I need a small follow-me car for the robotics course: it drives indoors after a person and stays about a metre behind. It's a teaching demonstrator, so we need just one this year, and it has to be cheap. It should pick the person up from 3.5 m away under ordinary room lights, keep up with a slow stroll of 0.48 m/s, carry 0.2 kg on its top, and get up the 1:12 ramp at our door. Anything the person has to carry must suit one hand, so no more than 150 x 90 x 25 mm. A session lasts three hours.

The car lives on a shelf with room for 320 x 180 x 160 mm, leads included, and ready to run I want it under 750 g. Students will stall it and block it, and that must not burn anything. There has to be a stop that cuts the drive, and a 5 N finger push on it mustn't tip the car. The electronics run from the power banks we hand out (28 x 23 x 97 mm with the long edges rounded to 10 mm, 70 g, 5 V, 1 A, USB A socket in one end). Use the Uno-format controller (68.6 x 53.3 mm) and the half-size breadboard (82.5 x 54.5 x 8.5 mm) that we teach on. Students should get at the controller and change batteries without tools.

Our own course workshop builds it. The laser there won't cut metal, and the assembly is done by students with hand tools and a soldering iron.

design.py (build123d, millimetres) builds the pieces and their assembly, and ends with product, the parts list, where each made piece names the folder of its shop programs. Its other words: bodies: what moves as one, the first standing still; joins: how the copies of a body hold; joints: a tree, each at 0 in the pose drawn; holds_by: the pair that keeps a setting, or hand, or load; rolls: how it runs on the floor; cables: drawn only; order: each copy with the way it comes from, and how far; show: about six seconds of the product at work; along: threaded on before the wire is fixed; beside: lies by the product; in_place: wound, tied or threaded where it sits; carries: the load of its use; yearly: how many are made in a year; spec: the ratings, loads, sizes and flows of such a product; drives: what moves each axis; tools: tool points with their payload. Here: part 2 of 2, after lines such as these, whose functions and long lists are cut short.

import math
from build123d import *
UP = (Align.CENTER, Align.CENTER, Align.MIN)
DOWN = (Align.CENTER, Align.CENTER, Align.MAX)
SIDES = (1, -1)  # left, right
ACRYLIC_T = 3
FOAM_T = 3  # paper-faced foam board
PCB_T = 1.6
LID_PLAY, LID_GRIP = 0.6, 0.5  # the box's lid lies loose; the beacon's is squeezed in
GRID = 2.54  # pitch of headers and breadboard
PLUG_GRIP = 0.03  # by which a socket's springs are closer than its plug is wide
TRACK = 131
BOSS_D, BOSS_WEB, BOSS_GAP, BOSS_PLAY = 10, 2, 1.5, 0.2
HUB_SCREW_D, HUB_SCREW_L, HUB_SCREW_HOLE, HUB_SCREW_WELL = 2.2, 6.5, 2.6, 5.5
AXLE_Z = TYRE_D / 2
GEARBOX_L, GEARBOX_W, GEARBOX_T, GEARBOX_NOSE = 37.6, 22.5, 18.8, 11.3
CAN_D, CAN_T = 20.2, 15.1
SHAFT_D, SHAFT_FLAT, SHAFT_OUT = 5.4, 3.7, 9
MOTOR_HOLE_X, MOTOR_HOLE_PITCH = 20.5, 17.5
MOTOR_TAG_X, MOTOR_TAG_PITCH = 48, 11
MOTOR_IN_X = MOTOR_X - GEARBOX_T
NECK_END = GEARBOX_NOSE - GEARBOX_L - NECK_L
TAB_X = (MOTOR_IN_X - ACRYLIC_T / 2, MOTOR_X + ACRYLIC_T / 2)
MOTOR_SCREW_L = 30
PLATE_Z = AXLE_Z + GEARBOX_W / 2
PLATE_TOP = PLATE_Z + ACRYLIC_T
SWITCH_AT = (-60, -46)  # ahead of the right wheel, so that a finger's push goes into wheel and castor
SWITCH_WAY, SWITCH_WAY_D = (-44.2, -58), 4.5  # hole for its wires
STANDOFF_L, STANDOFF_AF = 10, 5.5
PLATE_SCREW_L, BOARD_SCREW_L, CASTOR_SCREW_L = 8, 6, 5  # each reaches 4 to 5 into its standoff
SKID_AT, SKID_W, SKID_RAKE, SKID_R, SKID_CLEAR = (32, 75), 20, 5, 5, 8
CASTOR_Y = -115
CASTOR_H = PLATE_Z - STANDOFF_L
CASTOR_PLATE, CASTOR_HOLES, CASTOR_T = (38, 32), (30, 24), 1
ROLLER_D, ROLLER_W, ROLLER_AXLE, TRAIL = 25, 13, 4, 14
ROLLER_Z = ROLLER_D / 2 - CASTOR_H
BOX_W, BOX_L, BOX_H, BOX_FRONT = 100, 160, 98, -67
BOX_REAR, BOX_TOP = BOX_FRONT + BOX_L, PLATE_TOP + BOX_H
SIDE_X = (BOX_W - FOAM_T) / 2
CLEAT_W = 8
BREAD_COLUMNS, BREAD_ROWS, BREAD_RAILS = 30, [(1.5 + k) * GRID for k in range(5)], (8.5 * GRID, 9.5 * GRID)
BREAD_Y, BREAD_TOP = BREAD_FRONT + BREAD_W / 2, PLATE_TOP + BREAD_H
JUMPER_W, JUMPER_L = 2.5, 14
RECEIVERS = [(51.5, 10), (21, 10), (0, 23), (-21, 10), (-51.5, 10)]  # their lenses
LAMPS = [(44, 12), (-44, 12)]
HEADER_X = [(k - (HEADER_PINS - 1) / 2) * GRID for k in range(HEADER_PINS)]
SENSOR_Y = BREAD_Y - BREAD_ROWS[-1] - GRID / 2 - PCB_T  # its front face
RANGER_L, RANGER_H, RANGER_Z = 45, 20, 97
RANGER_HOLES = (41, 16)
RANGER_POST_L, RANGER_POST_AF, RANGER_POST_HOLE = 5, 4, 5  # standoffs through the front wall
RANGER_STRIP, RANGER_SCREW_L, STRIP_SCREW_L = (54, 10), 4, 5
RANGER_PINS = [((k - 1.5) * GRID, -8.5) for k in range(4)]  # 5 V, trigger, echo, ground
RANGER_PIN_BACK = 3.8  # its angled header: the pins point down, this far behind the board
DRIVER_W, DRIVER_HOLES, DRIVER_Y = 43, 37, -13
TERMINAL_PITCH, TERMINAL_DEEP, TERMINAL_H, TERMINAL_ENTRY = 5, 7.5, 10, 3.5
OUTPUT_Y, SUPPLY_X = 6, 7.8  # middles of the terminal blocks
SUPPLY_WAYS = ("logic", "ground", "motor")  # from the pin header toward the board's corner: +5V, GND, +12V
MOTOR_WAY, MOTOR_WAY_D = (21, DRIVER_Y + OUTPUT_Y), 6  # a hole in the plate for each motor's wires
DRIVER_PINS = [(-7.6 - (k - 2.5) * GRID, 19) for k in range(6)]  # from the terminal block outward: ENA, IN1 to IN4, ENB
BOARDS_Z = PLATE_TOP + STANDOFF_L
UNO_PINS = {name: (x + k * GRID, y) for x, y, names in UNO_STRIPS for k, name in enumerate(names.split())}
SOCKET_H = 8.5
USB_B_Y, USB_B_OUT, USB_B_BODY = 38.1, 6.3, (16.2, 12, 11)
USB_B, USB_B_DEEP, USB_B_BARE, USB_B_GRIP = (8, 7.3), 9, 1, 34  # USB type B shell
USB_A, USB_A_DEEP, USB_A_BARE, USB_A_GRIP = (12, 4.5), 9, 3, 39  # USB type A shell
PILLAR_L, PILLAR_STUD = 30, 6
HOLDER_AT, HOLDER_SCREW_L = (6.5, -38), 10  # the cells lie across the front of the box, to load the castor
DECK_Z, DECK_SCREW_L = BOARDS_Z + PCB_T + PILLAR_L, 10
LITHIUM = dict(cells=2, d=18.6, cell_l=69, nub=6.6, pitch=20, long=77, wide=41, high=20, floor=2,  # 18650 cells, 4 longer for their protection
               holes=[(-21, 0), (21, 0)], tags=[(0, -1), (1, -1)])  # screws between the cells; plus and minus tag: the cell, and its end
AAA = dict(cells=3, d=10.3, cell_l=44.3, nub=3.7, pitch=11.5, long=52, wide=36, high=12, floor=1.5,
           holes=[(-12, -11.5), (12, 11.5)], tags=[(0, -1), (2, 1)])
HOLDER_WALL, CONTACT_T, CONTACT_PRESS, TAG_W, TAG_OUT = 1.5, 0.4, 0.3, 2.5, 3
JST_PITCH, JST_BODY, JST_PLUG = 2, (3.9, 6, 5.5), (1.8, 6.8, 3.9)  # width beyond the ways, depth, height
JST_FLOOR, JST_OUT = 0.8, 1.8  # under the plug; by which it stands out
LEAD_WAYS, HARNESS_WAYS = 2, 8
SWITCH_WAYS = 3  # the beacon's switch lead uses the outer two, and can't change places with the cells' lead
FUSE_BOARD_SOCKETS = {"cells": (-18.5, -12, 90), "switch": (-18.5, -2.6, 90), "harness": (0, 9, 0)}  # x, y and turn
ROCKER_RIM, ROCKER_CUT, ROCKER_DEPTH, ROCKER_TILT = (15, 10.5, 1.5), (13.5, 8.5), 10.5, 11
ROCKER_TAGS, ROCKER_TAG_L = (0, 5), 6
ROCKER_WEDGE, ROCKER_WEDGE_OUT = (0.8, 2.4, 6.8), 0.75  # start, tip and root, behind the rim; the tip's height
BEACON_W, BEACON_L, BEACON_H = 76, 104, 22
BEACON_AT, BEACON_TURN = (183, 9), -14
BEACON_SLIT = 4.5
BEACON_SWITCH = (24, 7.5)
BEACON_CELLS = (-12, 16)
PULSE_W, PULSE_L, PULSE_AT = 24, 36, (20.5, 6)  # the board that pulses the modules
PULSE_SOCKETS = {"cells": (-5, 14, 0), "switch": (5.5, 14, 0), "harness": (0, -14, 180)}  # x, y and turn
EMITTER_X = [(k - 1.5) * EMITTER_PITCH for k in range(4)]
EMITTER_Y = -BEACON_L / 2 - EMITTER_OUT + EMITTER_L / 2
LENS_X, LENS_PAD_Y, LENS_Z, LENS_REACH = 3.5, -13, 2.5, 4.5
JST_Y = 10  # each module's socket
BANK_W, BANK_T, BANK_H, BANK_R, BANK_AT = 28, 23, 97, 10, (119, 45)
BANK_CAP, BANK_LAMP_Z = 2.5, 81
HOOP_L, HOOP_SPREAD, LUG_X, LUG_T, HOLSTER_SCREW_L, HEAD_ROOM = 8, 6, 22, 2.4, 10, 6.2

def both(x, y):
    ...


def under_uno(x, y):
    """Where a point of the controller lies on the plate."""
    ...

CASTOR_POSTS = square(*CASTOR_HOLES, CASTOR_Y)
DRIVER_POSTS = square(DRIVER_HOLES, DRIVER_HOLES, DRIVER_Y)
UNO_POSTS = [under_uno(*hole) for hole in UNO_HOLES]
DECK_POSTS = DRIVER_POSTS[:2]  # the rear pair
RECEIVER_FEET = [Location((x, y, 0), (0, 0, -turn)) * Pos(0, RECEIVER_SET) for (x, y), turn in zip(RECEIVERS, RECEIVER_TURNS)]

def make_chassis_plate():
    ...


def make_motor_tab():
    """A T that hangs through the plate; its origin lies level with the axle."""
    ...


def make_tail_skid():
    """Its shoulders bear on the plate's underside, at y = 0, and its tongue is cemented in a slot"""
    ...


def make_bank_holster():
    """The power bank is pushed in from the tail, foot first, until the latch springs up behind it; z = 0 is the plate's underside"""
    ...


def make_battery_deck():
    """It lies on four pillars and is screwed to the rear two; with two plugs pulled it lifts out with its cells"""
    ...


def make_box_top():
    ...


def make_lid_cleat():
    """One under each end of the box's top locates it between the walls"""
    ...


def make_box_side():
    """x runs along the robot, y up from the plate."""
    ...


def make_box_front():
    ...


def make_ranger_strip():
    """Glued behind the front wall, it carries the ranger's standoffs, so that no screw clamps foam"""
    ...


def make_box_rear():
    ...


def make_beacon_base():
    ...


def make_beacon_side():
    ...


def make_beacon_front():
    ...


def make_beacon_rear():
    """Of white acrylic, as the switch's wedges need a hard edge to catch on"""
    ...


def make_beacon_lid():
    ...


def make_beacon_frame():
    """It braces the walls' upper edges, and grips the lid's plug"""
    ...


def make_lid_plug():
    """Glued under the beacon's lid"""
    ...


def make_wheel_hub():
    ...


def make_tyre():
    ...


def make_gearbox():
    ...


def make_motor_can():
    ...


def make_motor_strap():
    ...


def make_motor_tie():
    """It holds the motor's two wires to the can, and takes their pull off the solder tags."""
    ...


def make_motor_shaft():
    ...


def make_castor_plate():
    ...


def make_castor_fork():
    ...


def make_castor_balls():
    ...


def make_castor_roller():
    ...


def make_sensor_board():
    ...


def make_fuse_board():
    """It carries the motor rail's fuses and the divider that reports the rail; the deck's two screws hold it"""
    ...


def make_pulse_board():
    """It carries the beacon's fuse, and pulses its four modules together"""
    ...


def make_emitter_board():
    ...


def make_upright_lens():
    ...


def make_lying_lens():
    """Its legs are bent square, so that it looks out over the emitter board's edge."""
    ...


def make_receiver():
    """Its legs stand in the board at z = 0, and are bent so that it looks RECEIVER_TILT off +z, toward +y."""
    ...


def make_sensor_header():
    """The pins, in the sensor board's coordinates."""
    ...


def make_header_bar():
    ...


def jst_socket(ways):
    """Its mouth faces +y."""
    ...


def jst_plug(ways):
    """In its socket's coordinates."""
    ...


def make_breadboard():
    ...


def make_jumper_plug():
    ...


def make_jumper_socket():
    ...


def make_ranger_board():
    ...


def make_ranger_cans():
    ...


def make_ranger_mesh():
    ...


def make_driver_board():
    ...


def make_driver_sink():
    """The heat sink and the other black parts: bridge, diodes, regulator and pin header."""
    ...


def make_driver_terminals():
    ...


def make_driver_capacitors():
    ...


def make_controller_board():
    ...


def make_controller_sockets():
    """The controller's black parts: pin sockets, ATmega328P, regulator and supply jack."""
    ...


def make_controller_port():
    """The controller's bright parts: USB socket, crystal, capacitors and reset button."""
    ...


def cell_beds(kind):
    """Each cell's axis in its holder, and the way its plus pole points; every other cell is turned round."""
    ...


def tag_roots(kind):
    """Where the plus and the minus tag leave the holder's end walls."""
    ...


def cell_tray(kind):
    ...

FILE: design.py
def cell_contacts(kind):
    end = kind["long"] / 2 - HOLDER_WALL
    free = 2 * (end - CONTACT_T) - kind["cell_l"] + CONTACT_PRESS
    with BuildPart() as contacts:
        for y, z, way in cell_beds(kind):
            with Locations(*[(side * (end - CONTACT_T / 2), y, z) for side in SIDES]):
                Box(CONTACT_T, 0.8 * kind["d"], 0.7 * kind["d"])
            with Locations(Location((way * (end - CONTACT_T), y, z), (0, -90 * way, 0))):  # sprung button at the plus pole
                Cylinder(kind["nub"] / 2 - 0.5, CONTACT_PRESS, align=UP)
            with Locations(Location((-way * (end - CONTACT_T), y, z), (0, 90 * way, 0))):  # conical spring at the minus pole
                Cone(0.3 * kind["d"], 0.18 * kind["d"], free, align=UP)
                Cone(0.3 * kind["d"] - 0.6, 0.18 * kind["d"] - 0.6, free, align=UP, mode=Mode.SUBTRACT)
        for root, (_, way) in zip(tag_roots(kind), kind["tags"]):
            with Locations(root + (way * (TAG_OUT - HOLDER_WALL) / 2, 0, 0)):
                Box(HOLDER_WALL + TAG_OUT, TAG_W, CONTACT_T)
    return contacts.part


def cell_places(kind):
    plus = kind["long"] / 2 - HOLDER_WALL - CONTACT_T
    return [Location((way * (plus - kind["cell_l"]), y, z), (0, 90 * way, 0)) for y, z, way in cell_beds(kind)]


def cell(kind):
    with BuildPart() as body:
        Cylinder(kind["d"] / 2, kind["cell_l"] - 1.2, align=UP)
        chamfer(body.edges().filter_by(GeomType.CIRCLE), 0.4)
        Cylinder(kind["nub"] / 2, kind["cell_l"], align=UP)
    return body.part


def make_switch_housing():
    """The rim's underside lies on the panel, at z = 0."""
    end, (start, tip, root) = ROCKER_CUT[0] / 2 - 0.2, ROCKER_WEDGE
    with BuildPart() as housing:
        Box(*ROCKER_RIM, align=UP)
        fillet(housing.edges().filter_by(Axis.Z), 1)
        Box(ROCKER_CUT[0] - 0.3, ROCKER_CUT[1] - 0.3, ROCKER_DEPTH, align=DOWN)
        with BuildSketch(Plane.XZ):  # snap wedges
            Polygon((end, -start), (end, -root), (end + ROCKER_WEDGE_OUT, -tip), align=None)
            mirror(about=Plane.YZ)
        extrude(amount=1.9, both=True)
        with Locations((0, 0, -4)):  # the rocker's well
            Box(ROCKER_CUT[0] - 2.3, ROCKER_CUT[1] - 1.7, 8, align=UP, mode=Mode.SUBTRACT)
        with Locations(Location((0, 0, ROCKER_RIM[2] / 2), (90, 0, 0))):
            Cylinder(0.65, ROCKER_CUT[1] - 0.8, mode=Mode.SUBTRACT)
        with Locations(*[(x, 0, -ROCKER_DEPTH) for x in ROCKER_TAGS]):
            Box(0.8, 2.8, ROCKER_TAG_L, align=DOWN)
    return housing.part


def make_switch_rocker():
    """About its pivot."""
    r = ROCKER_CUT[0] / 2 - 1.3
    with BuildPart() as rocker:
        with BuildSketch(Plane.XZ):
            Circle(r)
            Polygon((0, 1), (-r, 2.1), (-r, -2), (r, -2), (r, 2.1), align=None, mode=Mode.INTERSECT)
        extrude(amount=ROCKER_CUT[1] / 2 - 1, both=True)
        Cylinder(0.6, ROCKER_CUT[1] - 0.9, rotation=(90, 0, 0))
    return rocker.part


def make_power_bank():
    with BuildPart() as bank:
        with BuildSketch():
            RectangleRounded(BANK_W, BANK_T, BANK_R)
        extrude(amount=BANK_H)
        fillet(bank.edges().group_by(Axis.Z)[0] + bank.edges().group_by(Axis.Z)[-1], 1.2)
        with BuildSketch(Plane.XY.offset(BANK_CAP), Plane.XY.offset(BANK_H - BANK_CAP)):  # seams of the end caps
            Rectangle(2 * BANK_W, 2 * BANK_T)
            RectangleRounded(BANK_W - 0.6, BANK_T - 0.6, BANK_R - 0.3, mode=Mode.SUBTRACT)
        extrude(amount=0.15, both=True, mode=Mode.SUBTRACT)
        with Locations((0, 0, BANK_H)):
            Box(*[size - PLUG_GRIP for size in USB_A], USB_A_DEEP, align=DOWN, mode=Mode.SUBTRACT)
            with Locations((0, 7, 0)):
                Box(7, 2, 5, align=DOWN, mode=Mode.SUBTRACT)  # micro-B charging port
        with Locations(Location((0, -BANK_T / 2, BANK_LAMP_Z), (90, 0, 0))):
            Cylinder(1.8, 2, mode=Mode.SUBTRACT)
    return bank.part


def make_bank_lamp():
    with BuildPart() as window:
        with Locations(Location((0, 1 - BANK_T / 2, BANK_LAMP_Z), (90, 0, 0))):
            Cylinder(1.8, 1, align=UP)
    return window.part


def usb_shell(section, deep, bare):
    """The socket's mouth lies at z = 0, and the lead leaves toward +z."""
    with BuildPart() as shell:
        with Locations((0, 0, -deep)):
            Box(*section, deep + bare, align=UP)
            Box(section[0] - 0.6, section[1] / 2, deep - 1, align=UP, mode=Mode.SUBTRACT)
    return shell.part


def usb_grip(wide, thick, bare, long):
    with BuildPart() as grip:
        with BuildSketch(Plane.XY.offset(bare)):
            RectangleRounded(wide, thick, 2)
        extrude(amount=0.5 * long)
        with BuildSketch(Plane.XY.offset(bare + 0.5 * long)):
            RectangleRounded(wide, thick, 2)
        with BuildSketch(Plane.XY.offset(bare + 0.75 * long)):
            RectangleRounded(9, 7, 2)
        loft()
        with Locations((0, 0, bare + 0.75 * long)):
            Cone(3.3, 2.2, 0.25 * long, align=UP)  # strain relief
    return grip.part


# ---------------------------------------------------------------- fasteners

def pan_screw(d, long, head_d, head_h):
    with BuildPart() as screw:
        Cylinder(head_d / 2, head_h, align=UP)
        fillet(screw.edges().group_by(Axis.Z)[-1], 0.55 * head_h)
        Cylinder(d / 2, long, align=DOWN)
        chamfer(screw.edges().group_by(Axis.Z)[0], 0.12 * d)
        with Locations((0, 0, head_h)):  # cross recess
            Box(0.5 * head_d, 0.2 * d, head_h, mode=Mode.SUBTRACT)
            Box(0.2 * d, 0.5 * head_d, head_h, mode=Mode.SUBTRACT)
    return screw.part


def make_holder_screw():
    with BuildPart() as screw:
        Cone(1.5, 3.36, 1.86, align=DOWN)
        Cylinder(1.5, HOLDER_SCREW_L, align=DOWN)
        with BuildSketch():
            RegularPolygon(1, 6, major_radius=False)
        extrude(amount=-1.3, mode=Mode.SUBTRACT)
    return screw.part


def hexagon(flats, high, thread, turn=0):
    """A nut, or a standoff that is tapped right through."""
    with BuildPart() as body:
        Cylinder(0.59 * flats, high, align=UP)
        chamfer(body.edges().filter_by(GeomType.CIRCLE), 0.08 * flats)
        with BuildSketch():
            RegularPolygon(flats / 2, 6, major_radius=False, rotation=turn)
        extrude(amount=high, mode=Mode.INTERSECT)
        Hole(thread / 2)
    return body.part


def make_pillar():
    with BuildPart() as pillar:
        add(hexagon(STANDOFF_AF, PILLAR_L, 3, 30))
        with Locations((0, 0, -PILLAR_STUD)):
            Cylinder(1.5, PILLAR_L, align=UP)
    return pillar.part


def make_lock_nut():
    with BuildPart() as nut:
        add(hexagon(5.5, 2.4, 3))
        with Locations((0, 0, 2.4)):
            Cone(2.6, 2.2, 1.6, align=UP)
        Hole(1.5)
    return nut.part


# ---------------------------------------------------------------- places

def on(origin, x, z):
    return Plane(origin, x_dir=x, z_dir=z).location


def at(place, *point):
    return (place * Pos(*point)).position


def toward(place, *way):
    return at(place, *way) - place.position


FLIP = Rot(180, 0, 0)
MOTORS = [on((side * MOTOR_IN_X, 0, AXLE_Z), (0, 1, 0), (side, 0, 0)) for side in SIDES]
WHEELS = [on((side * TRACK / 2, 0, AXLE_Z), (0, 1, 0), (side, 0, 0)) for side in SIDES]
MOTOR_BOLTS = [motor * Pos(-MOTOR_HOLE_X, side * MOTOR_HOLE_PITCH / 2) for motor in MOTORS for side in SIDES]
CASTOR = Pos(0, CASTOR_Y, CASTOR_H)
ROLLER = CASTOR * Location((-TRAIL, 0, ROLLER_Z), (90, 0, 0))
SENSOR = on((0, SENSOR_Y, BREAD_TOP), (-1, 0, 0), (0, 1, 0))
RANGER = on((0, BOX_FRONT + FOAM_T - RANGER_POST_L, RANGER_Z), (1, 0, 0), (0, -1, 0))
RANGER_BOLTS = [RANGER * Pos(x, y) for x, y in both(RANGER_HOLES[0] / 2, RANGER_HOLES[1] / 2)]
DRIVER = Pos(0, DRIVER_Y, BOARDS_Z)
UNO = Location((*under_uno(0, 0), BOARDS_Z), (0, 0, -90))
HOLDER = Pos(*HOLDER_AT, DECK_Z + ACRYLIC_T)
FUSE_BOARD = Pos(0, 0, DECK_Z + ACRYLIC_T)
SWITCH = Location((*SWITCH_AT, PLATE_TOP), (0, 0, -90))
ROCKER_ON = Location((0, 0, ROCKER_RIM[2] / 2), (0, ROCKER_TILT, 0))
BANK = Pos(*BANK_AT)
USB_A_PLUG = BANK * Pos(0, 0, BANK_H)
USB_B_PLUG = UNO * on((-USB_B_OUT, USB_B_Y, PCB_T + USB_B_BODY[2] / 2), (0, 1, 0), (-1, 0, 0))
BEACON = Location((*BEACON_AT, 0), (0, 0, BEACON_TURN))
BEACON_BACK = BEACON * on((0, BEACON_L / 2, FOAM_T), (1, 0, 0), (0, -1, 0))
BEACON_ROCKER = BEACON_BACK * Pos(*BEACON_SWITCH) * Rot(0, 180, 0)
BEACON_HOLDER = BEACON * Location((*BEACON_CELLS, FOAM_T), (0, 0, -90))
PULSE_BOARD = BEACON * Pos(*PULSE_AT, FOAM_T)
EMITTERS = [BEACON * Pos(x, EMITTER_Y, FOAM_T) for x in EMITTER_X]
MODULE_SOCKETS = [emitter * Pos(0, JST_Y, PCB_T) for emitter in EMITTERS]
CAR_SOCKETS, BEACON_SOCKETS = [{name: board * Location((x, y, PCB_T), (0, 0, turn)) for name, (x, y, turn) in spots.items()}
                               for board, spots in ((FUSE_BOARD, FUSE_BOARD_SOCKETS), (PULSE_BOARD, PULSE_SOCKETS))]
LEAD_SOCKETS = [*MODULE_SOCKETS, CAR_SOCKETS["cells"], CAR_SOCKETS["switch"], BEACON_SOCKETS["cells"]]
HARNESS_SOCKETS = [CAR_SOCKETS["harness"], BEACON_SOCKETS["harness"]]


# ---------------------------------------------------------------- wiring

WIRE_D, WIRE_R, WIRE_STEP = 1.3, 4.5, 1.6  # 24 AWG, its bend radius, and the spacing of wires side by side
USB_D = 2.8
USB_LOOP = [(129, 45, 171), (140, 52, 190), (150, 70, 195), (153, 90, 177), (154, 103, 149), (156, 115, 111), (140, 131, 67),
            (103, 138, 26), (79, 143, 4), (44, 149, 21), (22, 150, 48)]
X, Y, Z = Vector(1, 0, 0), Vector(0, 1, 0), Vector(0, 0, 1)
plugs, sockets, cables = [], [], []  # places of the jumpers' housings; (place, the copy that it is plugged to)


def wire(colour, *corners):
    """A wire along straight runs from corner to corner, with round bends."""
    corners = [Vector(c) for c in corners]
    ways = [(b - a).normalized() for a, b in zip(corners, corners[1:])]
    through = [(corners[0], ways[0])]
    for corner, before, after in zip(corners[1:], ways, ways[1:]):
        setback = WIRE_R * math.tan(math.radians(before.get_angle(after)) / 2)
        through += [(corner - before * setback, before), (corner + after * setback, after)]
    through.append((corners[-1], ways[-1]))
    cables.append({"d": WIRE_D, "finish": f"{colour} plastic", "through": [["chassis", list(p), list(w)] for p, w in through]})


def housing(kind, place, host):
    """Adds a jumper's housing, and gives the point where its wire leaves."""
    kind.append((place, host))
    return at(place, 0, 0, JUMPER_L)


def on_strip(pin):
    """The middle point of the breadboard strip in which that pin of the sensor board stands."""
    return housing(plugs, Pos(HEADER_X[pin - 1], BREAD_Y - BREAD_ROWS[2], BREAD_TOP), "Breadboard-1")


def on_rail(rail, column):
    return housing(plugs, Pos(column * GRID, BREAD_Y + BREAD_RAILS[rail], BREAD_TOP), "Breadboard-1")


def on_uno(pin):
    return housing(plugs, UNO * Pos(*UNO_PINS[pin], PCB_T + SOCKET_H), "Controller sockets-1")


def on_driver(pin):
    return housing(sockets, DRIVER * Pos(*DRIVER_PINS[pin], PCB_T + GRID), "Driver sink-1")


def on_ranger(pin):
    return housing(sockets, RANGER * Location((RANGER_PINS[pin][0], -RANGER_H / 2, -RANGER_PIN_BACK), (90, 0, 0)), "Ranger board-1")


def in_plug(socket, ways, pin):
    """Where that pin's wire leaves the plug in a socket."""
    return at(socket, ((ways + 1) / 2 - pin) * JST_PITCH, JST_BODY[1] / 2 + JST_OUT, JST_FLOOR + JST_PLUG[2] / 2)


def in_harness(pin):
    return in_plug(CAR_SOCKETS["harness"], HARNESS_WAYS, pin)


def supply_terminal(way):
    return at(DRIVER, SUPPLY_X + (SUPPLY_WAYS.index(way) - 1) * TERMINAL_PITCH, DRIVER_W / 2 - 3.5, PCB_T + TERMINAL_ENTRY)


def holder_tags(place, kind):
    """Where the plus and the minus wire are soldered."""
    return [at(place, *root + (end * (TAG_OUT - 1), 0, 0)) for root, (_, end) in zip(tag_roots(kind), kind["tags"])]


def switch_tag(place, k):
    return at(place, ROCKER_TAGS[k], 0, -ROCKER_DEPTH - ROCKER_TAG_L)


def level(point, z):
    return Vector(point.X, point.Y, z)


LOW_Z, HIGH_Z, LANE_X = 76, 87, 35  # wires cross the box at two heights, and pass the driver in a lane on each side
BEND = WIRE_R + 0.1  # from a housing to the first corner
RANGER_LOOP_Y = 15  # the ranger's supply leads turn back here

# receivers to the controller; they go sideways first, round the ranger's plugs
for k, colour in enumerate(("white", "yellow", "orange", "green", "blue")):
    a, b, lane, z = on_strip(1 + k), on_uno(f"A{4 - k}"), -LANE_X - k * WIRE_STEP, LOW_Z + (k - 1) * WIRE_STEP
    wire(colour, a, level(a, z), (-20, a.Y, z), (lane, -48, z), (lane, -20, HIGH_Z), (lane, b.Y, HIGH_Z), level(b, HIGH_Z), b)

for rail, (colour, uno_pin, sensor_pin, terminal) in enumerate((("red", "5V", 7, "logic"), ("black", "GND1", 8, "ground"))):
    # controller to the breadboard's rails
    a, b, lane, z = on_uno(uno_pin), on_rail(rail, -12 - rail), -LANE_X - (6 - rail) * WIRE_STEP, LOW_Z - 2
    wire(colour, a, level(a, HIGH_Z), (lane, a.Y, HIGH_Z), (lane, -10, z), (lane, -28 - 3 * (1 - rail), z), level(b, z), b)
    # rails to the sensor board
    a, b = on_rail(rail, 5 + 2 * rail), on_strip(sensor_pin)
    wire(colour, a, level(a, LOW_Z), level(b, LOW_Z), b)
    # rails to the driver's logic
    a, b, z = on_rail(rail, 14 - rail), supply_terminal(terminal) + X * rail * WIRE_D / 2, LOW_Z - 2 * rail
    y = b.Y + 10.5 - rail * WIRE_STEP
    wire(colour, a, level(a, z), (a.X, y, z), (b.X, y, z), (b.X, y, b.Z), b)

# The ranger's four leads are about 200 long. They are plugged to it on the bench, and to the car once the box is on;
# their slack lets the box be lifted by 100.
ranger_ends = []
for k, (colour, end) in enumerate((("red", 0), ("yellow", "D11"), ("green", "D12"), ("black", 1))):
    a, lane = on_ranger(k), LANE_X + (3 + k) * WIRE_STEP
    y, z = a.Y + 14 - k * WIRE_STEP, a.Z - BEND
    start = [a, level(a, z), (a.X, y, z), (lane, y, z)]
    if end in UNO_PINS:  # trigger and echo, to the controller
        b = on_uno(end)
        wire(colour, *start, (lane, 0, z), (lane, 30, HIGH_Z), (lane, b.Y, HIGH_Z), level(b, HIGH_Z), b)
    else:  # supply, in a loop to the rails
        b, top = on_rail(end, 10 + end), LOW_Z + 4 + 2 * end
        wire(colour, *start, (lane, RANGER_LOOP_Y, z), (lane, RANGER_LOOP_Y, top), (lane, b.Y, top), level(b, top), b)
    ranger_ends.append(f"Jumper plug-{len(plugs)}")

# controller to the driver: D3 and D9 set the speeds
for k, (colour, pin) in enumerate((("grey", "D3"), ("purple", "D4"), ("blue", "D5"), ("green", "D7"), ("yellow", "D8"), ("orange", "D9"))):
    a, b = on_driver(k), on_uno(pin)
    wire(colour, a, level(a, HIGH_Z - 5), (a.X, b.Y, HIGH_Z), level(b, HIGH_Z), b)

# cells to the fuse board, and from there down through the plate to the switch and back
for pin, (colour, a) in enumerate(zip(("red", "black"), holder_tags(HOLDER, LITHIUM)), 1):
    b, x = in_plug(CAR_SOCKETS["cells"], LEAD_WAYS, pin), a.X - BEND - (2 - pin) * WIRE_STEP - 1
    wire(colour, a, (x, a.Y, a.Z), (x, b.Y, b.Z), b)
for k, side in enumerate(SIDES):
    a, b = switch_tag(SWITCH, k), in_plug(CAR_SOCKETS["switch"], LEAD_WAYS, 1 + k)
    x, y, low, top = SWITCH_WAY[0], SWITCH_WAY[1] + side * WIRE_STEP / 2, a.Z - BEND, b.Z + k * WIRE_STEP
    wire("black", a, level(a, low), (x, y, low), (x, y, top), (x, b.Y, top), (b.X - 6, b.Y, b.Z), b)

# harness: the switched rail and its return to the driver, and half the rail's voltage to the controller
for pin, colour, b in ((3, "red", supply_terminal("motor")), (4, "black", supply_terminal("ground") - X * WIRE_D / 2)):
    a = in_harness(pin)
    wire(colour, a, a + Y * BEND, (b.X, a.Y + BEND, b.Z), b)
a, b = in_harness(8), on_uno("A5")
wire("white", a, a + Y * (BEND + 0.3), level(b, a.Z), b)

# driver to each motor, the red wire by way of its fuse; both pass the plate, and go under the tie on the can
for side, motor, (fuse_in, fuse_out) in zip(SIDES, MOTORS, ((1, 2), (7, 6))):
    red, black = [at(DRIVER, side * (DRIVER_W / 2 - 3.5), OUTPUT_Y + k * TERMINAL_PITCH / 2, PCB_T + TERMINAL_ENTRY) for k in SIDES]
    turn, way, over = side * (DRIVER_W / 2 + 9), side * MOTOR_WAY[0], PLATE_TOP + 5.5
    a, b = in_harness(fuse_in), in_harness(fuse_out)
    y = a.Y + BEND + WIRE_STEP
    wire("red", a, (a.X, y, a.Z), (turn - 2 * side, y, a.Z), (turn - 2 * side, red.Y, red.Z), red)
    starts = ([b, (b.X, y + WIRE_STEP, b.Z), (turn, y + WIRE_STEP, b.Z)], [black, (turn, black.Y, black.Z)])
    for k, colour, start in zip(SIDES, ("red", "black"), starts):
        tag = at(motor, -MOTOR_TAG_X, -k * side * (MOTOR_TAG_PITCH / 2 - 1), (GEARBOX_T - CAN_T - WIRE_D) / 2)
        y, z = MOTOR_WAY[1] + k * WIRE_STEP / 2, AXLE_Z - k * WIRE_STEP / 2
        wire(colour, *start, (turn, y, over), (way, y, over), (way, y, z), (way, -MOTOR_HOLE_X - 5, z), (way, NECK_END + 5, tag.Z), (tag.X, NECK_END - 3, tag.Z), tag)

# beacon: cells and switch to the pulse board, and from there a pair to each module
in_beacon = lambda x, y, z: at(BEACON, x, y, z)
plug_z, top_z, lead_x = FOAM_T + PCB_T + JST_FLOOR + JST_PLUG[2] / 2, BEACON_H - 2 * FOAM_T - 2, PULSE_AT[0] + PULSE_SOCKETS["cells"][0]
plus, minus = holder_tags(BEACON_HOLDER, AAA)
plus_y, minus_y, back_y = *[BEACON_CELLS[1] + side * (AAA["long"] / 2 + TAG_OUT - 1) for side in SIDES], PULSE_AT[1] + PULSE_L / 2 + 6
wire("red", plus, in_beacon(lead_x + 1, plus_y, plug_z), in_plug(BEACON_SOCKETS["cells"], LEAD_WAYS, 1))
wire("black", minus, in_beacon(BEACON_CELLS[0] + AAA["wide"] / 2 + 2, minus_y, top_z), in_beacon(BEACON_CELLS[0] + AAA["wide"] / 2 + 2, back_y, top_z),
     in_beacon(lead_x - 1, back_y, plug_z), in_plug(BEACON_SOCKETS["cells"], LEAD_WAYS, 2))
for k, pin in enumerate((1, SWITCH_WAYS)):
    wire("red", switch_tag(BEACON_ROCKER, k), in_plug(BEACON_SOCKETS["switch"], SWITCH_WAYS, pin))
for pin in range(1, HARNESS_WAYS + 1):
    module, way = (pin - 1) // 2, 1 + pin % 2  # odd pins return, even pins supply
    x0, x1, y = EMITTER_X[module] + (1.5 - way) * JST_PITCH, PULSE_AT[0] + (pin - (HARNESS_WAYS + 1) / 2) * JST_PITCH, -17 - 1.5 * pin
    across = [in_beacon(x0, y, plug_z), in_beacon(x1, y, plug_z)] if x1 - x0 > 2 * WIRE_R else []
    wire(("red", "black")[way - 1], in_plug(MODULE_SOCKETS[module], LEAD_WAYS, way), *across, in_plug(BEACON_SOCKETS["harness"], HARNESS_WAYS, pin))

usb_way = [at(USB_A_PLUG, 0, 0, USB_A_BARE + USB_A_GRIP), *map(Vector, USB_LOOP), at(USB_B_PLUG, 0, 0, USB_B_BARE + USB_B_GRIP)]
usb_heading = [Z, *[(b - a).normalized() for a, b in zip(usb_way, usb_way[2:])], -Y]
cables.append({"d": USB_D, "finish": "black plastic", "through": [["chassis", list(p), list(w)] for p, w in zip(usb_way, usb_heading)]})


if __name__ == "__main__":
    tab, side_wall, beacon_side, hub, tyre = make_motor_tab(), make_box_side(), make_beacon_side(), make_wheel_hub(), make_tyre()
    gearbox, can, strap, shaft = make_gearbox(), make_motor_can(), make_motor_strap(), make_motor_shaft()
    upright_lens, lying_lens, emitter_board = make_upright_lens(), make_lying_lens(), make_emitter_board()
    lead_socket, lead_plug, jumper_plug, jumper_socket = jst_socket(LEAD_WAYS), jst_plug(LEAD_WAYS), make_jumper_plug(), make_jumper_socket()
    harness_socket, harness_plug = jst_socket(HARNESS_WAYS), jst_plug(HARNESS_WAYS)
    switch, rocker, lithium, aaa = make_switch_housing(), make_switch_rocker(), cell(LITHIUM), cell(AAA)
    standoff, pillar, nut, holder_screw = hexagon(STANDOFF_AF, STANDOFF_L, 3, 30), make_pillar(), make_lock_nut(), make_holder_screw()
    plate_screw, board_screw, castor_screw, motor_screw = [pan_screw(3, long, 5.6, 2.4) for long in (PLATE_SCREW_L, BOARD_SCREW_L, CASTOR_SCREW_L, MOTOR_SCREW_L)]
    deck_screw, holster_screw = [pan_screw(3, long, 5.6, 2.4) for long in (DECK_SCREW_L, HOLSTER_SCREW_L)]
    ranger_screw, strip_screw = [pan_screw(2, long, 4, 1.6) for long in (RANGER_SCREW_L, STRIP_SCREW_L)]
    hub_screw, ranger_post = pan_screw(HUB_SCREW_D, HUB_SCREW_L, 4.2, 1.8), hexagon(RANGER_POST_AF, RANGER_POST_L, 2)
    tie, skid, cleat, receiver = make_motor_tie(), make_tail_skid(), make_lid_cleat(), make_receiver()
    assembly = Compound(children=[
        Pos(0, 0, PLATE_Z) * make_chassis_plate(),  # Chassis plate-1
        *[on((side * x - ACRYLIC_T / 2, -MOTOR_HOLE_X, AXLE_Z), (0, 1, 0), (1, 0, 0)) * tab for side in SIDES for x in TAB_X],  # Motor tab
        *[place * gearbox for place in MOTORS],  # Gearbox
        *[place * can for place in MOTORS],  # Motor can
        *[place * strap for place in MOTORS],  # Motor strap
        *[place * shaft for place in MOTORS],  # Motor shaft
        *[place * tie for place in MOTORS],  # Motor tie
        *[on((x - ACRYLIC_T / 2, y, PLATE_Z), (0, 1, 0), (1, 0, 0)) * skid for x, y in both(*SKID_AT)],  # Tail skid
        *[place * Pos(0, 0, GEARBOX_T + ACRYLIC_T) * motor_screw for place in MOTOR_BOLTS],  # Motor screw
        *[place * Pos(0, 0, -ACRYLIC_T) * FLIP * nut for place in MOTOR_BOLTS],  # Motor nut
        *[place * hub for place in WHEELS],  # Wheel hub
        *[place * tyre for place in WHEELS],  # Tyre
        *[place * Pos(0, 0, GEARBOX_T + SHAFT_OUT + BOSS_WEB) * hub_screw for place in MOTORS],  # Hub screw
        *[Pos(x, y, CASTOR_H) * standoff for x, y in CASTOR_POSTS],  # Castor standoff
        *[Pos(x, y, PLATE_TOP) * plate_screw for x, y in CASTOR_POSTS],  # Plate screw
        *[Pos(x, y, CASTOR_H - CASTOR_T) * FLIP * castor_screw for x, y in CASTOR_POSTS],  # Castor screw
        CASTOR * make_castor_plate(),  # Castor plate-1
        CASTOR * make_castor_fork(),  # Castor fork-1
        CASTOR * make_castor_balls(),  # Castor balls-1
        ROLLER * make_castor_roller(),  # Castor roller-1
        *[Pos(x, y, PLATE_TOP) * standoff for x, y in DRIVER_POSTS + UNO_POSTS],  # Board standoff
        *[Pos(x, y, PLATE_Z) * FLIP * plate_screw for x, y in UNO_POSTS],  # Plate screw
        Pos(0, 0, PLATE_Z) * make_bank_holster(),  # Bank holster-1
        *[Pos(x, y, PLATE_Z - LUG_T) * FLIP * holster_screw for x, y in DRIVER_POSTS],  # Holster screw
        *[Pos(x, y, BOARDS_Z + PCB_T) * board_screw for x, y in UNO_POSTS],  # Board screw
        DRIVER * make_driver_board(),  # Driver board-1
        DRIVER * make_driver_sink(),  # Driver sink-1
        DRIVER * make_driver_terminals(),  # Driver terminals-1
        DRIVER * make_driver_capacitors(),  # Driver capacitors-1
        UNO * make_controller_board(),  # Controller board-1
        UNO * make_controller_sockets(),  # Controller sockets-1
        UNO * make_controller_port(),  # Controller port-1
        *[Pos(x, y, BOARDS_Z + PCB_T) * pillar for x, y in DRIVER_POSTS],  # Pillar
        Pos(0, 0, DECK_Z) * make_battery_deck(),  # Battery deck-1
        FUSE_BOARD * make_fuse_board(),  # Fuse board-1
        *[FUSE_BOARD * Pos(x, y, PCB_T) * deck_screw for x, y in DECK_POSTS],  # Deck screw
        *[HOLDER * Pos(x, y, LITHIUM["floor"]) * holder_screw for x, y in LITHIUM["holes"]],  # Holder screw
        *[HOLDER * Pos(x, y, -ACRYLIC_T) * FLIP * nut for x, y in LITHIUM["holes"]],  # Holder nut
        HOLDER * cell_tray(LITHIUM),  # Battery holder-1
        HOLDER * cell_contacts(LITHIUM),  # Battery contacts-1
        *[HOLDER * place * lithium for place in cell_places(LITHIUM)],  # Motor cell
        *[place * switch for place in (SWITCH, BEACON_ROCKER)],  # Switch housing
        *[place * ROCKER_ON * rocker for place in (SWITCH, BEACON_ROCKER)],  # Switch rocker
        Pos(0, BREAD_Y, PLATE_TOP) * make_breadboard(),  # Breadboard-1
        *[place * jumper_plug for place, _ in plugs],  # Jumper plug
        *[place * jumper_socket for place, _ in sockets],  # Jumper socket
        SENSOR * make_sensor_board(),  # Sensor board-1
        SENSOR * make_sensor_header(),  # Sensor header-1
        SENSOR * make_header_bar(),  # Header bar-1
        *[SENSOR * foot * Rot(0, 180, 0) * receiver for foot in RECEIVER_FEET],  # Receiver
        *[SENSOR * Pos(x, y, PCB_T) * upright_lens for x, y in LAMPS],  # Red lamp
        *[on((side * SIDE_X - FOAM_T / 2, 0, PLATE_TOP), (0, 1, 0), (1, 0, 0)) * side_wall for side in SIDES],  # Box side
        on((0, BOX_FRONT + FOAM_T, PLATE_TOP), (1, 0, 0), (0, -1, 0)) * make_box_front(),  # Box front-1
        on((0, BOX_REAR, PLATE_TOP), (1, 0, 0), (0, -1, 0)) * make_box_rear(),  # Box rear-1
        Pos(0, BOX_FRONT + BOX_L / 2, BOX_TOP - FOAM_T) * make_box_top(),  # Box top-1
        *[Pos(0, BOX_FRONT + BOX_L / 2 + side * ((BOX_L - LID_PLAY - CLEAT_W) / 2 - FOAM_T), BOX_TOP - 2 * FOAM_T) * cleat for side in SIDES],  # Lid cleat
        RANGER * make_ranger_board(),  # Ranger board-1
        RANGER * make_ranger_cans(),  # Ranger cans-1
        RANGER * make_ranger_mesh(),  # Ranger mesh-1
        RANGER * Pos(0, RANGER_HOLES[1] / 2, -RANGER_POST_L - ACRYLIC_T) * make_ranger_strip(),  # Ranger strip-1
        *[place * FLIP * ranger_post for place in RANGER_BOLTS],  # Ranger standoff
        *[place * Pos(0, 0, PCB_T) * ranger_screw for place in RANGER_BOLTS],  # Ranger screw
        *[place * FLIP * Pos(0, 0, RANGER_POST_L + ACRYLIC_T) * strip_screw for place in RANGER_BOLTS],  # Strip screw
        BANK * make_power_bank(),  # Power bank-1
        BANK * make_bank_lamp(),  # Bank lamp-1
        USB_A_PLUG * usb_shell(USB_A, USB_A_DEEP, USB_A_BARE),  # USB A shell-1
        USB_A_PLUG * usb_grip(15, 8, USB_A_BARE, USB_A_GRIP),  # USB A grip-1
        USB_B_PLUG * usb_shell(USB_B, USB_B_DEEP, USB_B_BARE),  # USB B shell-1
        USB_B_PLUG * usb_grip(12, 11, USB_B_BARE, USB_B_GRIP),  # USB B grip-1
        BEACON * make_beacon_base(),  # Beacon base-1
        *[BEACON * on((side * (BEACON_W - FOAM_T) / 2 - FOAM_T / 2, 0, (BEACON_H - FOAM_T) / 2), (0, 1, 0), (1, 0, 0)) * beacon_side for side in SIDES],  # Beacon side
        BEACON * on((0, FOAM_T - BEACON_L / 2, (BEACON_H + BEACON_SLIT) / 2), (1, 0, 0), (0, -1, 0)) * make_beacon_front(),  # Beacon front-1
        BEACON_BACK * make_beacon_rear(),  # Beacon rear-1
        BEACON * Pos(0, 0, BEACON_H - FOAM_T) * make_beacon_lid(),  # Beacon lid-1
        BEACON * Pos(0, 0, BEACON_H - 2 * FOAM_T) * make_lid_plug(),  # Lid plug-1
        BEACON * Pos(0, 0, BEACON_H - 2 * FOAM_T) * make_beacon_frame(),  # Beacon frame-1
        BEACON_HOLDER * cell_tray(AAA),  # Beacon holder-1
        BEACON_HOLDER * cell_contacts(AAA),  # Beacon contacts-1
        *[BEACON_HOLDER * place * aaa for place in cell_places(AAA)],  # Beacon cell

        PULSE_BOARD * make_pulse_board(),  # Pulse board-1
        *[place * emitter_board for place in EMITTERS],  # Emitter board
        *[place * Pos(LENS_X, LENS_PAD_Y) * lying_lens for place in EMITTERS],  # Infrared lamp
        *[place * Pos(-LENS_X, LENS_PAD_Y) * lying_lens for place in EMITTERS],  # Beam monitor
        *[place * lead_socket for place in LEAD_SOCKETS],  # Lead socket
        *[place * lead_plug for place in LEAD_SOCKETS],  # Lead plug
        BEACON_SOCKETS["switch"] * jst_socket(SWITCH_WAYS),  # Three-way socket-1
        BEACON_SOCKETS["switch"] * jst_plug(SWITCH_WAYS),  # Three-way plug-1
        *[place * harness_socket for place in HARNESS_SOCKETS],  # Harness socket
        *[place * harness_plug for place in HARNESS_SOCKETS],  # Harness plug
    ])


# ---------------------------------------------------------------- product

def copies(name, *numbers):
    return [f"{name}-{n}" for n in numbers]


def first(name, count):
    return copies(name, *range(1, count + 1))


def one(*names):
    return [f"{name}-1" for name in names]


def made(name, material, finish):
    return {name: {"folder": name.lower().replace(" ", "_"), "material": material, "finish": finish}}


def unit(sold_as, parts):
    return {name: {"bought": sold_as, "material": material, "finish": finish, "grams": grams} for name, (material, finish, grams) in parts.items()}


def tapped(z0, z1, male=False, d=3, pitch=0.5):
    return {"male": male, "d": d, "pitch": pitch, "from": [0, 0, z0], "to": [0, 0, z1]}


def put(names, way, travel):
    return {"put": names, "from": list(Vector(way)), "travel": travel}


def plugged(name, kind, host):
    return [f"{name}-{n}" for n, (_, copy) in enumerate(kind, 1) if copy == host]


WHITE = "#e6eaf2 plastic"
STANDOFF = {"bought": "hexagon standoff M3 x 10, female-female, 5.5 across flats, brass", "material": "brass", "grams": 1.76,
            "threads": [tapped(0, STANDOFF_L / 2), tapped(STANDOFF_L, STANDOFF_L / 2)]}
pieces = {
    **made("Chassis plate", "acrylic", "clear"),
    **made("Motor tab", "acrylic", "clear"),
    **made("Tail skid", "acrylic", "clear"),
    **made("Bank holster", "PETG", "clear"),
    **made("Battery deck", "acrylic", "clear"),
    **made("Beacon rear", "acrylic", WHITE),
    **made("Ranger strip", "acrylic", "clear"),
    **made("Wheel hub", "PETG", "#d8dc28 plastic"),
    **made("Sensor board", "FR4", "#151a4a plastic"),
    **made("Emitter board", "FR4", "#1c2a6a plastic"),
    **made("Fuse board", "FR4", "#1c2a6a plastic"),
    **made("Pulse board", "FR4", "#1c2a6a plastic"),
    **{name: piece for each in ("Box top", "Lid cleat", "Box side", "Box front", "Box rear", "Beacon base", "Beacon side", "Beacon front", "Beacon frame", "Beacon lid", "Lid plug")
       for name, piece in made(each, "foam", WHITE).items()},
    **unit("TT gear motor 1:48, 3-6 V, 200 rpm, 1 A stalled, double shaft", {
        "Gearbox": ("ABS", "yellow plastic", 11), "Motor can": ("zinc steel", "zinc steel", 17), "Motor strap": ("PC", "clear", 0.4), "Motor shaft": ("acetal (POM)", "white plastic", 1)}),
    **unit("hollow rubber tyre 65 x 26 for a 48 mm rim", {"Tyre": ("rubber", "black rubber", 18)}),
    **unit("swivel castor, top plate 38 x 32, 25 x 13 nylon, 10 kg", {
        "Castor plate": ("zinc steel", "zinc steel", 15), "Castor fork": ("zinc steel", "zinc steel", 12),
        "Castor balls": ("bearing steel 100Cr6", "chrome", 2.5), "Castor roller": ("PA6", "#b8b8b8 plastic", 5.5)}),
    **unit("L298N dual H-bridge motor driver module, 5-35 V, 2 A a channel", {
        "Driver board": ("FR4", "red paint", 6), "Driver sink": ("aluminium", "black paint", 13),
        "Driver terminals": ("PA6", "blue plastic", 5), "Driver capacitors": ("aluminium", "aluminium", 2)}),
    **unit("Arduino Uno controller module, ATmega328P, 5 V", {
        "Controller board": ("FR4", "#10608c paint", 12), "Controller sockets": ("PBT-GF30", "black plastic", 8), "Controller port": ("zinc steel", "nickel", 5)}),
    **unit("HC-SR04 ultrasonic sensor module, 5 V, 15 mA, 40 kHz", {
        "Ranger board": ("FR4", "#14306a paint", 4), "Ranger cans": ("aluminium", "aluminium", 4.3), "Ranger mesh": ("stainless steel 304", "#34343a paint", 0.2)}),
    **unit("solderless breadboard, 400 points, adhesive back", {"Breadboard": ("ABS", "white plastic", 38)}),
    **unit("jumper pin housing 1x1, 2.54 mm, crimped on 24 AWG", {"Jumper plug": ("PA6", "black plastic", 0.15)}),
    **unit("jumper socket housing 1x1, 2.54 mm, crimped on 24 AWG", {"Jumper socket": ("PA6", "black plastic", 0.15)}),
    **unit("angled pin strip 1x8, 2.54 mm, tails clipped", {"Sensor header": ("brass", "nickel", 0.43), "Header bar": ("PA6", "black plastic", 0.16)}),
    **unit("infrared receiver TSSP58038, 38 kHz, fixed gain, half angle 45 degrees, 5 V, 0.7 mA, legs bent", {"Receiver": ("epoxy", "#14142a plastic", 0.25)}),
    **unit("infrared phototransistor 5 mm, daylight filter, SFH 300 FA, legs bent", {"Beam monitor": ("epoxy", "#201828 plastic", 0.3)}),
    **unit("red LED 3 mm, 2 V, 20 mA", {"Red lamp": ("epoxy", "red plastic", 0.15)}),
    **unit("infrared LED 5 mm TSAL6400, 940 nm, half angle 25 degrees, 1.4 V, 100 mA, legs bent", {"Infrared lamp": ("epoxy", "#e8dce4 plastic", 0.3)}),
    **unit("JST PH socket, 2 ways, side entry, 2 A", {"Lead socket": ("PA6", "white plastic", 0.3)}),
    **unit("JST PH plug, 2 ways, 2 A", {"Lead plug": ("PA6", "white plastic", 0.1)}),
    **unit("JST PH socket, 3 ways, side entry, 2 A", {"Three-way socket": ("PA6", "white plastic", 0.4)}),
    **unit("JST PH plug, 3 ways, 2 A", {"Three-way plug": ("PA6", "white plastic", 0.1)}),
    **unit("JST PH socket, 8 ways, side entry, 2 A", {"Harness socket": ("PA6", "white plastic", 0.7)}),
    **unit("JST PH plug, 8 ways, 2 A", {"Harness plug": ("PA6", "white plastic", 0.3)}),
    **unit("18650 lithium-ion cell, 3.7 V, 2600 mAh, button top, with protection circuit and PTC thermistor", {"Motor cell": ("steel", "#2a7a4a plastic", 47)}),
    **unit("battery holder 2 x 18650, 77 x 41 x 20, solder tags, 7.4 V", {"Battery holder": ("ABS", "black plastic", 13), "Battery contacts": ("spring steel", "nickel", 2)}),
    **unit("battery holder 3 x AAA, 52 x 36 x 12, solder tags, 4.5 V", {"Beacon holder": ("ABS", "black plastic", 6.5), "Beacon contacts": ("spring steel", "nickel", 1.1)}),
    **unit("snap-in rocker switch 15 x 10.5 for a panel of 0.8 to 2 mm, 1-pole, 3 A", {"Switch housing": ("PA6", "black plastic", 1.4), "Switch rocker": ("PA6", "black plastic", 0.5)}),
    **unit("USB power bank 5 V 1 A, 3350 mAh, with protection and thermistor", {"Power bank": ("aluminium", "#4a6090 paint", 70), "Bank lamp": ("PC", "#3040ff plastic", 0.1)}),
    **unit("USB lead A to B, 0.5 m: its A plug", {"USB A shell": ("zinc steel", "nickel", 1.3), "USB A grip": ("PVC", "black plastic", 4)}),
    **unit("USB lead A to B, 0.5 m: its B plug", {"USB B shell": ("zinc steel", "nickel", 1.3), "USB B grip": ("PVC", "black plastic", 4)}),
    **unit("cable tie 2.5 x 100, nylon, 80 N", {"Motor tie": ("PA6", "black plastic", 0.3)}),
    "Castor standoff": {**STANDOFF, "finish": "nickel"},
    "Board standoff": {**STANDOFF, "finish": "brass"},
    "Pillar": {"bought": "male-female hexagon standoff M3 x 30 + 6, 5.5 across flats, aluminium", "material": "aluminium", "finish": "aluminium", "grams": 2.1,
               "threads": [tapped(0, -PILLAR_STUD, male=True), tapped(PILLAR_L, PILLAR_L - PILLAR_STUD)]},
    "Ranger standoff": {"bought": "hexagon standoff M2 x 5, female-female, 4 across flats, brass", "material": "brass", "finish": "brass", "grams": 0.49,
                        "threads": [tapped(z, RANGER_POST_L / 2, d=2, pitch=0.4) for z in (0, RANGER_POST_L)]},
    "Beacon cell": {"bought": "CELL AAA", "grams": 11.5},
    "Motor screw": {"bought": f"ISO7045 M3x{MOTOR_SCREW_L}"},
    "Holder screw": {"bought": f"ISO10642 M3x{HOLDER_SCREW_L}"},
    "Motor nut": {"bought": "ISO10511 M3"},
    "Holder nut": {"bought": "ISO10511 M3"},
    "Hub screw": {"bought": f"TAPPING {HUB_SCREW_D}x{HUB_SCREW_L}"},
    "Plate screw": {"bought": f"ISO7045 M3x{PLATE_SCREW_L}"},
    "Deck screw": {"bought": f"ISO7045 M3x{DECK_SCREW_L}"},
    "Holster screw": {"bought": f"ISO7045 M3x{HOLSTER_SCREW_L}"},
    "Castor screw": {"bought": f"ISO7045 M3x{CASTOR_SCREW_L}"},
    "Board screw": {"bought": f"ISO7045 M3x{BOARD_SCREW_L}"},
    "Ranger screw": {"bought": f"ISO7045 M2x{RANGER_SCREW_L}"},
    "Strip screw": {"bought": f"ISO7045 M2x{STRIP_SCREW_L}"},
}
for name in ("Motor strap", "Motor tie", "Battery contacts", "Beacon contacts"):
    pieces[name]["flexible"] = True

beacon_front, beacon_left = toward(BEACON, 0, -1, 0), toward(BEACON, 1, 0, 0)
beacon_copies = [*one("Beacon base", "Beacon front", "Beacon rear", "Beacon frame", "Beacon lid", "Lid plug", "Beacon holder", "Beacon contacts", "Pulse board"), *first("Beacon side", 2), *first("Beacon cell", 3),
                 "Switch housing-2", "Switch rocker-2", *[c for name in ("Emitter board", "Infrared lamp", "Beam monitor", "Lead socket", "Lead plug") for c in first(name, 4)],
                 "Lead socket-7", "Lead plug-7", *one("Three-way socket", "Three-way plug"), "Harness socket-2", "Harness plug-2"]
board_sockets = {"Fuse board-1": [*copies("Lead socket", 5, 6), "Harness socket-1"], "Pulse board-1": ["Lead socket-7", "Three-way socket-1", "Harness socket-2"]}

product = {
    "name": "Ultrasonic follow-me car with infrared beacon",
    "yearly": 1,  # a course project
    "pieces": pieces,
    "bodies": {
        "chassis": ["Chassis plate-1"],
        **{f"{name} wheel": [f"{piece}-{n}" for piece in ("Motor shaft", "Wheel hub", "Tyre", "Hub screw")] for n, name in ((1, "left"), (2, "right"))},
        "castor fork": one("Castor fork", "Castor balls"),
        "castor roller": one("Castor roller"),
        "motor rocker": ["Switch rocker-1"],
        "beacon rocker": ["Switch rocker-2"],
    },
    "joins": [
        *[[f"Tyre-{n}", f"Wheel hub-{n}", "press"] for n in (1, 2)],
        *[[f"Motor tie-{n}", f"Motor can-{n}", "tie"] for n in (1, 2)],
        ["Breadboard-1", "Chassis plate-1", "glue"],  # its adhesive back
        *[[each, "Chassis plate-1", "glue"] for each in first("Tail skid", 2)],  # acrylic cement
        ["Switch housing-1", "Chassis plate-1", "snap"],
        *[[part, "Sensor board-1", "solder"] for part in ["Sensor header-1", *first("Receiver", len(RECEIVERS)), *first("Red lamp", len(LAMPS))]],
        ["Sensor header-1", "Breadboard-1", "press"],
        *[[f"{name}-{n}", host, "press"] for name, kind in (("Jumper plug", plugs), ("Jumper socket", sockets)) for n, (_, host) in enumerate(kind, 1)],
        *[[each, "Battery contacts-1", "clamp"] for each in first("Motor cell", LITHIUM["cells"])],  # between the holder's springs
        *[[each, board, "solder"] for board, names in board_sockets.items() for each in names],
        *[[side, wall, "glue"] for side in first("Box side", 2) for wall in one("Box front", "Box rear")],
        *[[side, "Chassis plate-1", "glue"] for side in first("Box side", 2)],  # hot-melt, which peels off when warmed
        ["Ranger strip-1", "Box front-1", "glue"],
        *[[each, "Box top-1", "glue"] for each in first("Lid cleat", 2)],
        *[["Box top-1", wall, "rests"] for wall in [*first("Box side", 2), *one("Box front", "Box rear")]],
        ["USB A shell-1", "Power bank-1", "press"],
        ["USB B shell-1", "Controller port-1", "press"],
        *[[side, wall, "glue"] for side in first("Beacon side", 2) for wall in one("Beacon base", "Beacon front", "Beacon rear")],
        ["Beacon rear-1", "Beacon base-1", "glue"],
        *[[part, "Beacon base-1", "glue"] for part in [*one("Beacon holder", "Pulse board"), *first("Emitter board", 4)]],  # double-sided tape
        *[["Beacon frame-1", wall, "glue"] for wall in [*first("Beacon side", 2), *one("Beacon front", "Beacon rear")]],
        ["Lid plug-1", "Beacon lid-1", "glue"],
        ["Lid plug-1", "Beacon frame-1", "press"],  # it is prised out by hand to change the cells
        ["Switch housing-2", "Beacon rear-1", "snap"],
        *[[each, "Beacon contacts-1", "clamp"] for each in first("Beacon cell", 3)],
        *[[f"{part}-{n}", f"Emitter board-{n}", "solder"] for n in range(1, 5) for part in ("Infrared lamp", "Beam monitor", "Lead socket")],
        *[[f"{name} plug-{n}", f"{name} socket-{n}", "press"] for name, places in (("Lead", LEAD_SOCKETS), ("Harness", HARNESS_SOCKETS)) for n in range(1, len(places) + 1)],
        ["Three-way plug-1", "Three-way socket-1", "press"],
    ],
    "joints": [
        *[{"name": name, "type": "hinge", "on": "chassis", "moves": name, "at": list(place.position), "axis": [1, 0, 0]} for name, place in zip(("left wheel", "right wheel"), WHEELS)],
        {"name": "castor swivel", "type": "hinge", "on": "chassis", "moves": "castor fork", "at": list(CASTOR.position), "axis": [0, 0, 1]},
        {"name": "castor roller", "type": "hinge", "on": "castor fork", "moves": "castor roller", "at": list(ROLLER.position), "axis": list(toward(ROLLER, 0, 0, 1))},
        *[{"name": f"{name} switch", "type": "hinge", "on": "chassis", "moves": f"{name} rocker", "at": list((place * ROCKER_ON).position), "axis": list(toward(place, 0, 1, 0)),
           "range": [-2 * ROCKER_TILT, 0], "holds_by": [f"Switch rocker-{n}", f"Switch housing-{n}"]} for n, name, place in ((1, "motor", SWITCH), (2, "beacon", BEACON_ROCKER))],
    ],
    # At 7.4 V, less 1.8 V in the bridge and 1 ohm of cells and fuses, a motor stalls at 0.8 A and 0.061 N m, and runs at 165 rpm on the level.
    # The cells give the 0.056 N m listed down to 7.1 V, and the 140 rpm (0.48 m/s) down to 6.8 V; the controller stops at 6.6 V.
    # It ramps the motors at 1 m/s2. With power bank and payload the castor stays down to 2 m/s2; beyond that the tail skids catch the car.
    "drives": [{"joint": f"{name} wheel", "by": [f"Gearbox-{n}", f"Motor shaft-{n}"], "rated": 0.02, "peak": 0.056, "speed": 840, "brake": False} for n, name in ((1, "left"), (2, "right"))],
    "tools": [{"on": "Box top-1", "at": [0, BOX_FRONT + BOX_L / 2, BOX_TOP], "payload_kg": 0.2}],  # estimated
    "carries": [{"on": ["Box top-1"], "newtons": 2}, {"on": ["Bank holster-1"], "newtons": 0.8}],
    "rolls": {"along": [0, -1, 0], "wheels": [["left wheel", "Tyre-1"], ["right wheel", "Tyre-2"]]},
    # In use the power bank is latched in its holster, with its lead's slack in the box, and the beacon is carried, pointing at the car.
    "beside": [*one("Power bank", "Bank lamp", "USB A shell", "USB A grip"), *beacon_copies],
    # Logic rail: power bank, 5 V, 1 A (0.12 A drawn), by the USB lead to the controller, and from its 5V and GND1 pins to the breadboard's rails.
    #   Ranger: 15 mA from the rails; trigger from D11, echo to D12. D13 stays free, as the controller's boot loader drives it.
    #   Sensor board: 30 mA from the rails; its five receivers to A0 to A4, through the breadboard's strips.
    #   Driver logic: 36 mA from the rails to the +5V terminal, with the module's regulator and enable jumpers off; direction from D4, D5, D7 and D8, speed from D3 and D9.
    # Motor rail: two protected 18650 cells, 7.4 V (6.6 to 8.4), 0.4 A running and 1.6 A with both motors stalled, by a plug to the fuse board,
    #   through its 1.1 A resettable fuse and the 3 A rocker switch, and by the harness to the driver's +12V terminal. The two rails' grounds meet at the driver.
    #   The switch is the stop: it cuts both drives. A divider behind it gives A5 half the rail: while that is low, the controller holds its outputs at zero,
    #   so it starts by its ramp again; it also keeps the motors to 6 V by their duty. The cells are charged out of the car.
    #   Each motor: one 2 A channel of the driver, by two 24 AWG wires, and a resettable fuse of its own on the fuse board, which holds 0.35 A and trips at 0.7 A.
    #   A motor takes 0.2 A on the level, 0.32 A loaded up a 1:12 slope, and 0.7 to 0.95 A stalled. There are no brakes or encoders.
    # Beacon rail: three AAA cells, 4.5 V, 0.19 A in pulses, by a plug to the pulse board, through its 0.25 A resettable fuse and the rocker switch, and on to the four modules.
    #   They send 38 kHz bursts in steps of falling strength. The first gives 55 mW/m2 at 1 m, and a receiver needs 0.7, so they reach 4 m with room for poor aim;
    #   steady light passes no receiver. The number of steps that each receiver sees gives the bearing.
    "cables": cables,
    "order": [
        {"put": ["Chassis plate-1"]},
        put(first("Tail skid", 2), -Z, 10),
        put(first("Motor tab", 4), Z, 40),
        *[step for n, side in enumerate(SIDES, 1) for step in (
            put([f"{part}-{n}" for part in ("Gearbox", "Motor can", "Motor strap", "Motor shaft")], -Z, 35),
            {"put": [f"Motor tie-{n}"], "in_place": "tied"},
            put(copies("Motor screw", 2 * n - 1, 2 * n), X * side, 35),
            *[{"put": [each], "path": [[-5.6 * side, 0, 0], [0, 0, -35]]} for each in copies("Motor nut", 2 * n - 1, 2 * n)])],
        put(first("Board standoff", 8), Z, 15),
        put(copies("Plate screw", *range(5, 9)), -Z, 30),
        {"put": one("Bank holster"), "path": [[0, 2, 0], [0, 0, -45]]},  # its rear lugs pass behind the motors' shafts
        put(first("Holster screw", 4), -Z, 45),
        put(first("Castor standoff", 4), -Z, 15),
        put(first("Plate screw", 4), Z, 15),
        put(one("Castor plate", "Castor fork", "Castor balls", "Castor roller"), -Z, 20),
        put(first("Castor screw", 4), -Z, 40),
        *[step for n, side in enumerate(SIDES, 1) for step in (
            {"group": f"wheel {n}", "steps": [{"put": [f"Wheel hub-{n}"]}, put([f"Tyre-{n}"], X * side, 30)]},
            put([f"@wheel {n}"], X * side, 35),
            put([f"Hub screw-{n}"], X * side, 35))],
        put(one("Switch housing", "Switch rocker"), Z, 25),
        put(one("Breadboard"), Z, 20),
        put(one("Driver board", "Driver sink", "Driver terminals", "Driver capacitors"), Z, 20),
        put(first("Pillar", 4), Z, 40),
        put(one("Controller board", "Controller sockets", "Controller port"), Z, 40),
        put(first("Board screw", 4), Z, 40),
        {"group": "sensor", "steps": [{"put": one("Sensor board")}, put(one("Sensor header", "Header bar"), Y, 10), put(first("Red lamp", len(LAMPS)), Y, 10), put(first("Receiver", len(RECEIVERS)), -Y, 10)]},
        put(["@sensor"], Z, 45),
        *[put([each], Z, 45) for each in first("Jumper plug", len(plugs)) if each not in ranger_ends],
        *[put([each], Z, 35) for each in plugged("Jumper socket", sockets, "Driver sink-1")],
        {"group": "box", "steps": [
            {"put": one("Box front")},
            put(one("Ranger strip"), Y, 10),
            put(first("Ranger standoff", 2), -Y, 10),
            put(first("Strip screw", 2), Y, 15),
            put(one("Ranger board", "Ranger cans", "Ranger mesh"), -Y, 15),
            put(first("Ranger screw", 2), -Y, 25),
            *[put([each], -Z, 10) for each in plugged("Jumper socket", sockets, "Ranger board-1")],
            put(["Box side-1"], X, 15), put(["Box side-2"], -X, 15), put(one("Box rear"), Y, 15)]},
        put(["@box"], Z, 60),
        *[put([each], Z, 95) for each in ranger_ends],
        {"group": "battery", "steps": [
            {"put": one("Battery deck")},
            put(one("Battery holder", "Battery contacts"), Z, 15),
            put(first("Holder screw", 2), Z, 25),
            put(first("Holder nut", 2), -Z, 10)]},
        put(["@battery"], Z, 65),
        {"group": "fuses", "steps": [{"put": one("Fuse board")}, put(board_sockets["Fuse board-1"], Z, 10)]},
        put(["@fuses"], Z, 65),
        put(first("Deck screw", 2), Z, 65),
        *[{"put": [each], "path": [list(way * 8), [0, 0, 50]]} for each, way in (("Lead plug-5", -X), ("Lead plug-6", -X), ("Harness plug-1", Y))],
        put(first("Motor cell", LITHIUM["cells"]), Z, 55),
        {"group": "top", "steps": [{"put": one("Box top")}, put(first("Lid cleat", 2), -Z, 10)]},
        put(["@top"], Z, 15),
        put(one("USB B shell", "USB B grip"), Y, 20),
        put(one("Power bank", "Bank lamp"), Z, 150),
        put(one("USB A shell", "USB A grip"), Z, 20),
        {"group": "beacon", "steps": [
            {"put": one("Beacon base")},
            *[step for n in range(1, 5) for step in (
                {"group": f"module {n}", "steps": [{"put": [f"Emitter board-{n}"]}, put([f"{part}-{n}" for part in ("Infrared lamp", "Beam monitor", "Lead socket")], Z, 10)]},
                put([f"@module {n}"], Z, 15))],
            put(first("Lead plug", 4), -beacon_front, 12),
            put(one("Beacon holder", "Beacon contacts"), Z, 15),
            {"group": "pulse", "steps": [{"put": one("Pulse board")}, put(board_sockets["Pulse board-1"], Z, 10)]},
            put(["@pulse"], Z, 15),
            put(["Lead plug-7", "Three-way plug-1"], -beacon_front, 8),
            put(["Harness plug-2"], beacon_front, 8),
            put(first("Beacon cell", 3), Z, 20),
            put(one("Beacon rear"), Z, 20),
            put(["Beacon side-1"], beacon_left, 15), put(["Beacon side-2"], -beacon_left, 15),
            put(one("Beacon front"), Z, 20),
            put(["Switch housing-2", "Switch rocker-2"], -beacon_front, 25),
            put(one("Beacon frame"), Z, 10),
            {"group": "lid", "steps": [{"put": one("Beacon lid")}, put(one("Lid plug"), -Z, 10)]},
            put(["@lid"], Z, 15)]},
        put(["@beacon"], Z, 150),
    ],
    "show": [
        {"light": True, "seconds": 0.5},
        {"move": {"castor swivel": -90, "roll": 20}, "seconds": 1},
        {"move": {"roll": 160, "castor roller": -640}, "seconds": 2},
        {"move": {"castor swivel": 90, "roll": 140}, "seconds": 1},
        {"move": {"roll": 0, "castor roller": -1280}, "seconds": 2},
    ],
    # Mass, estimated: 430 for the robot and 110 for its motor cells and their holder; the power bank and the beacon beside it are extra.
    "spec": {"grams": 540, "volts": 7.4, "loads": [{"on": "Switch housing-1", "newtons": 5, "way": [0, 0, -1]}]},  # a finger on the stop
}
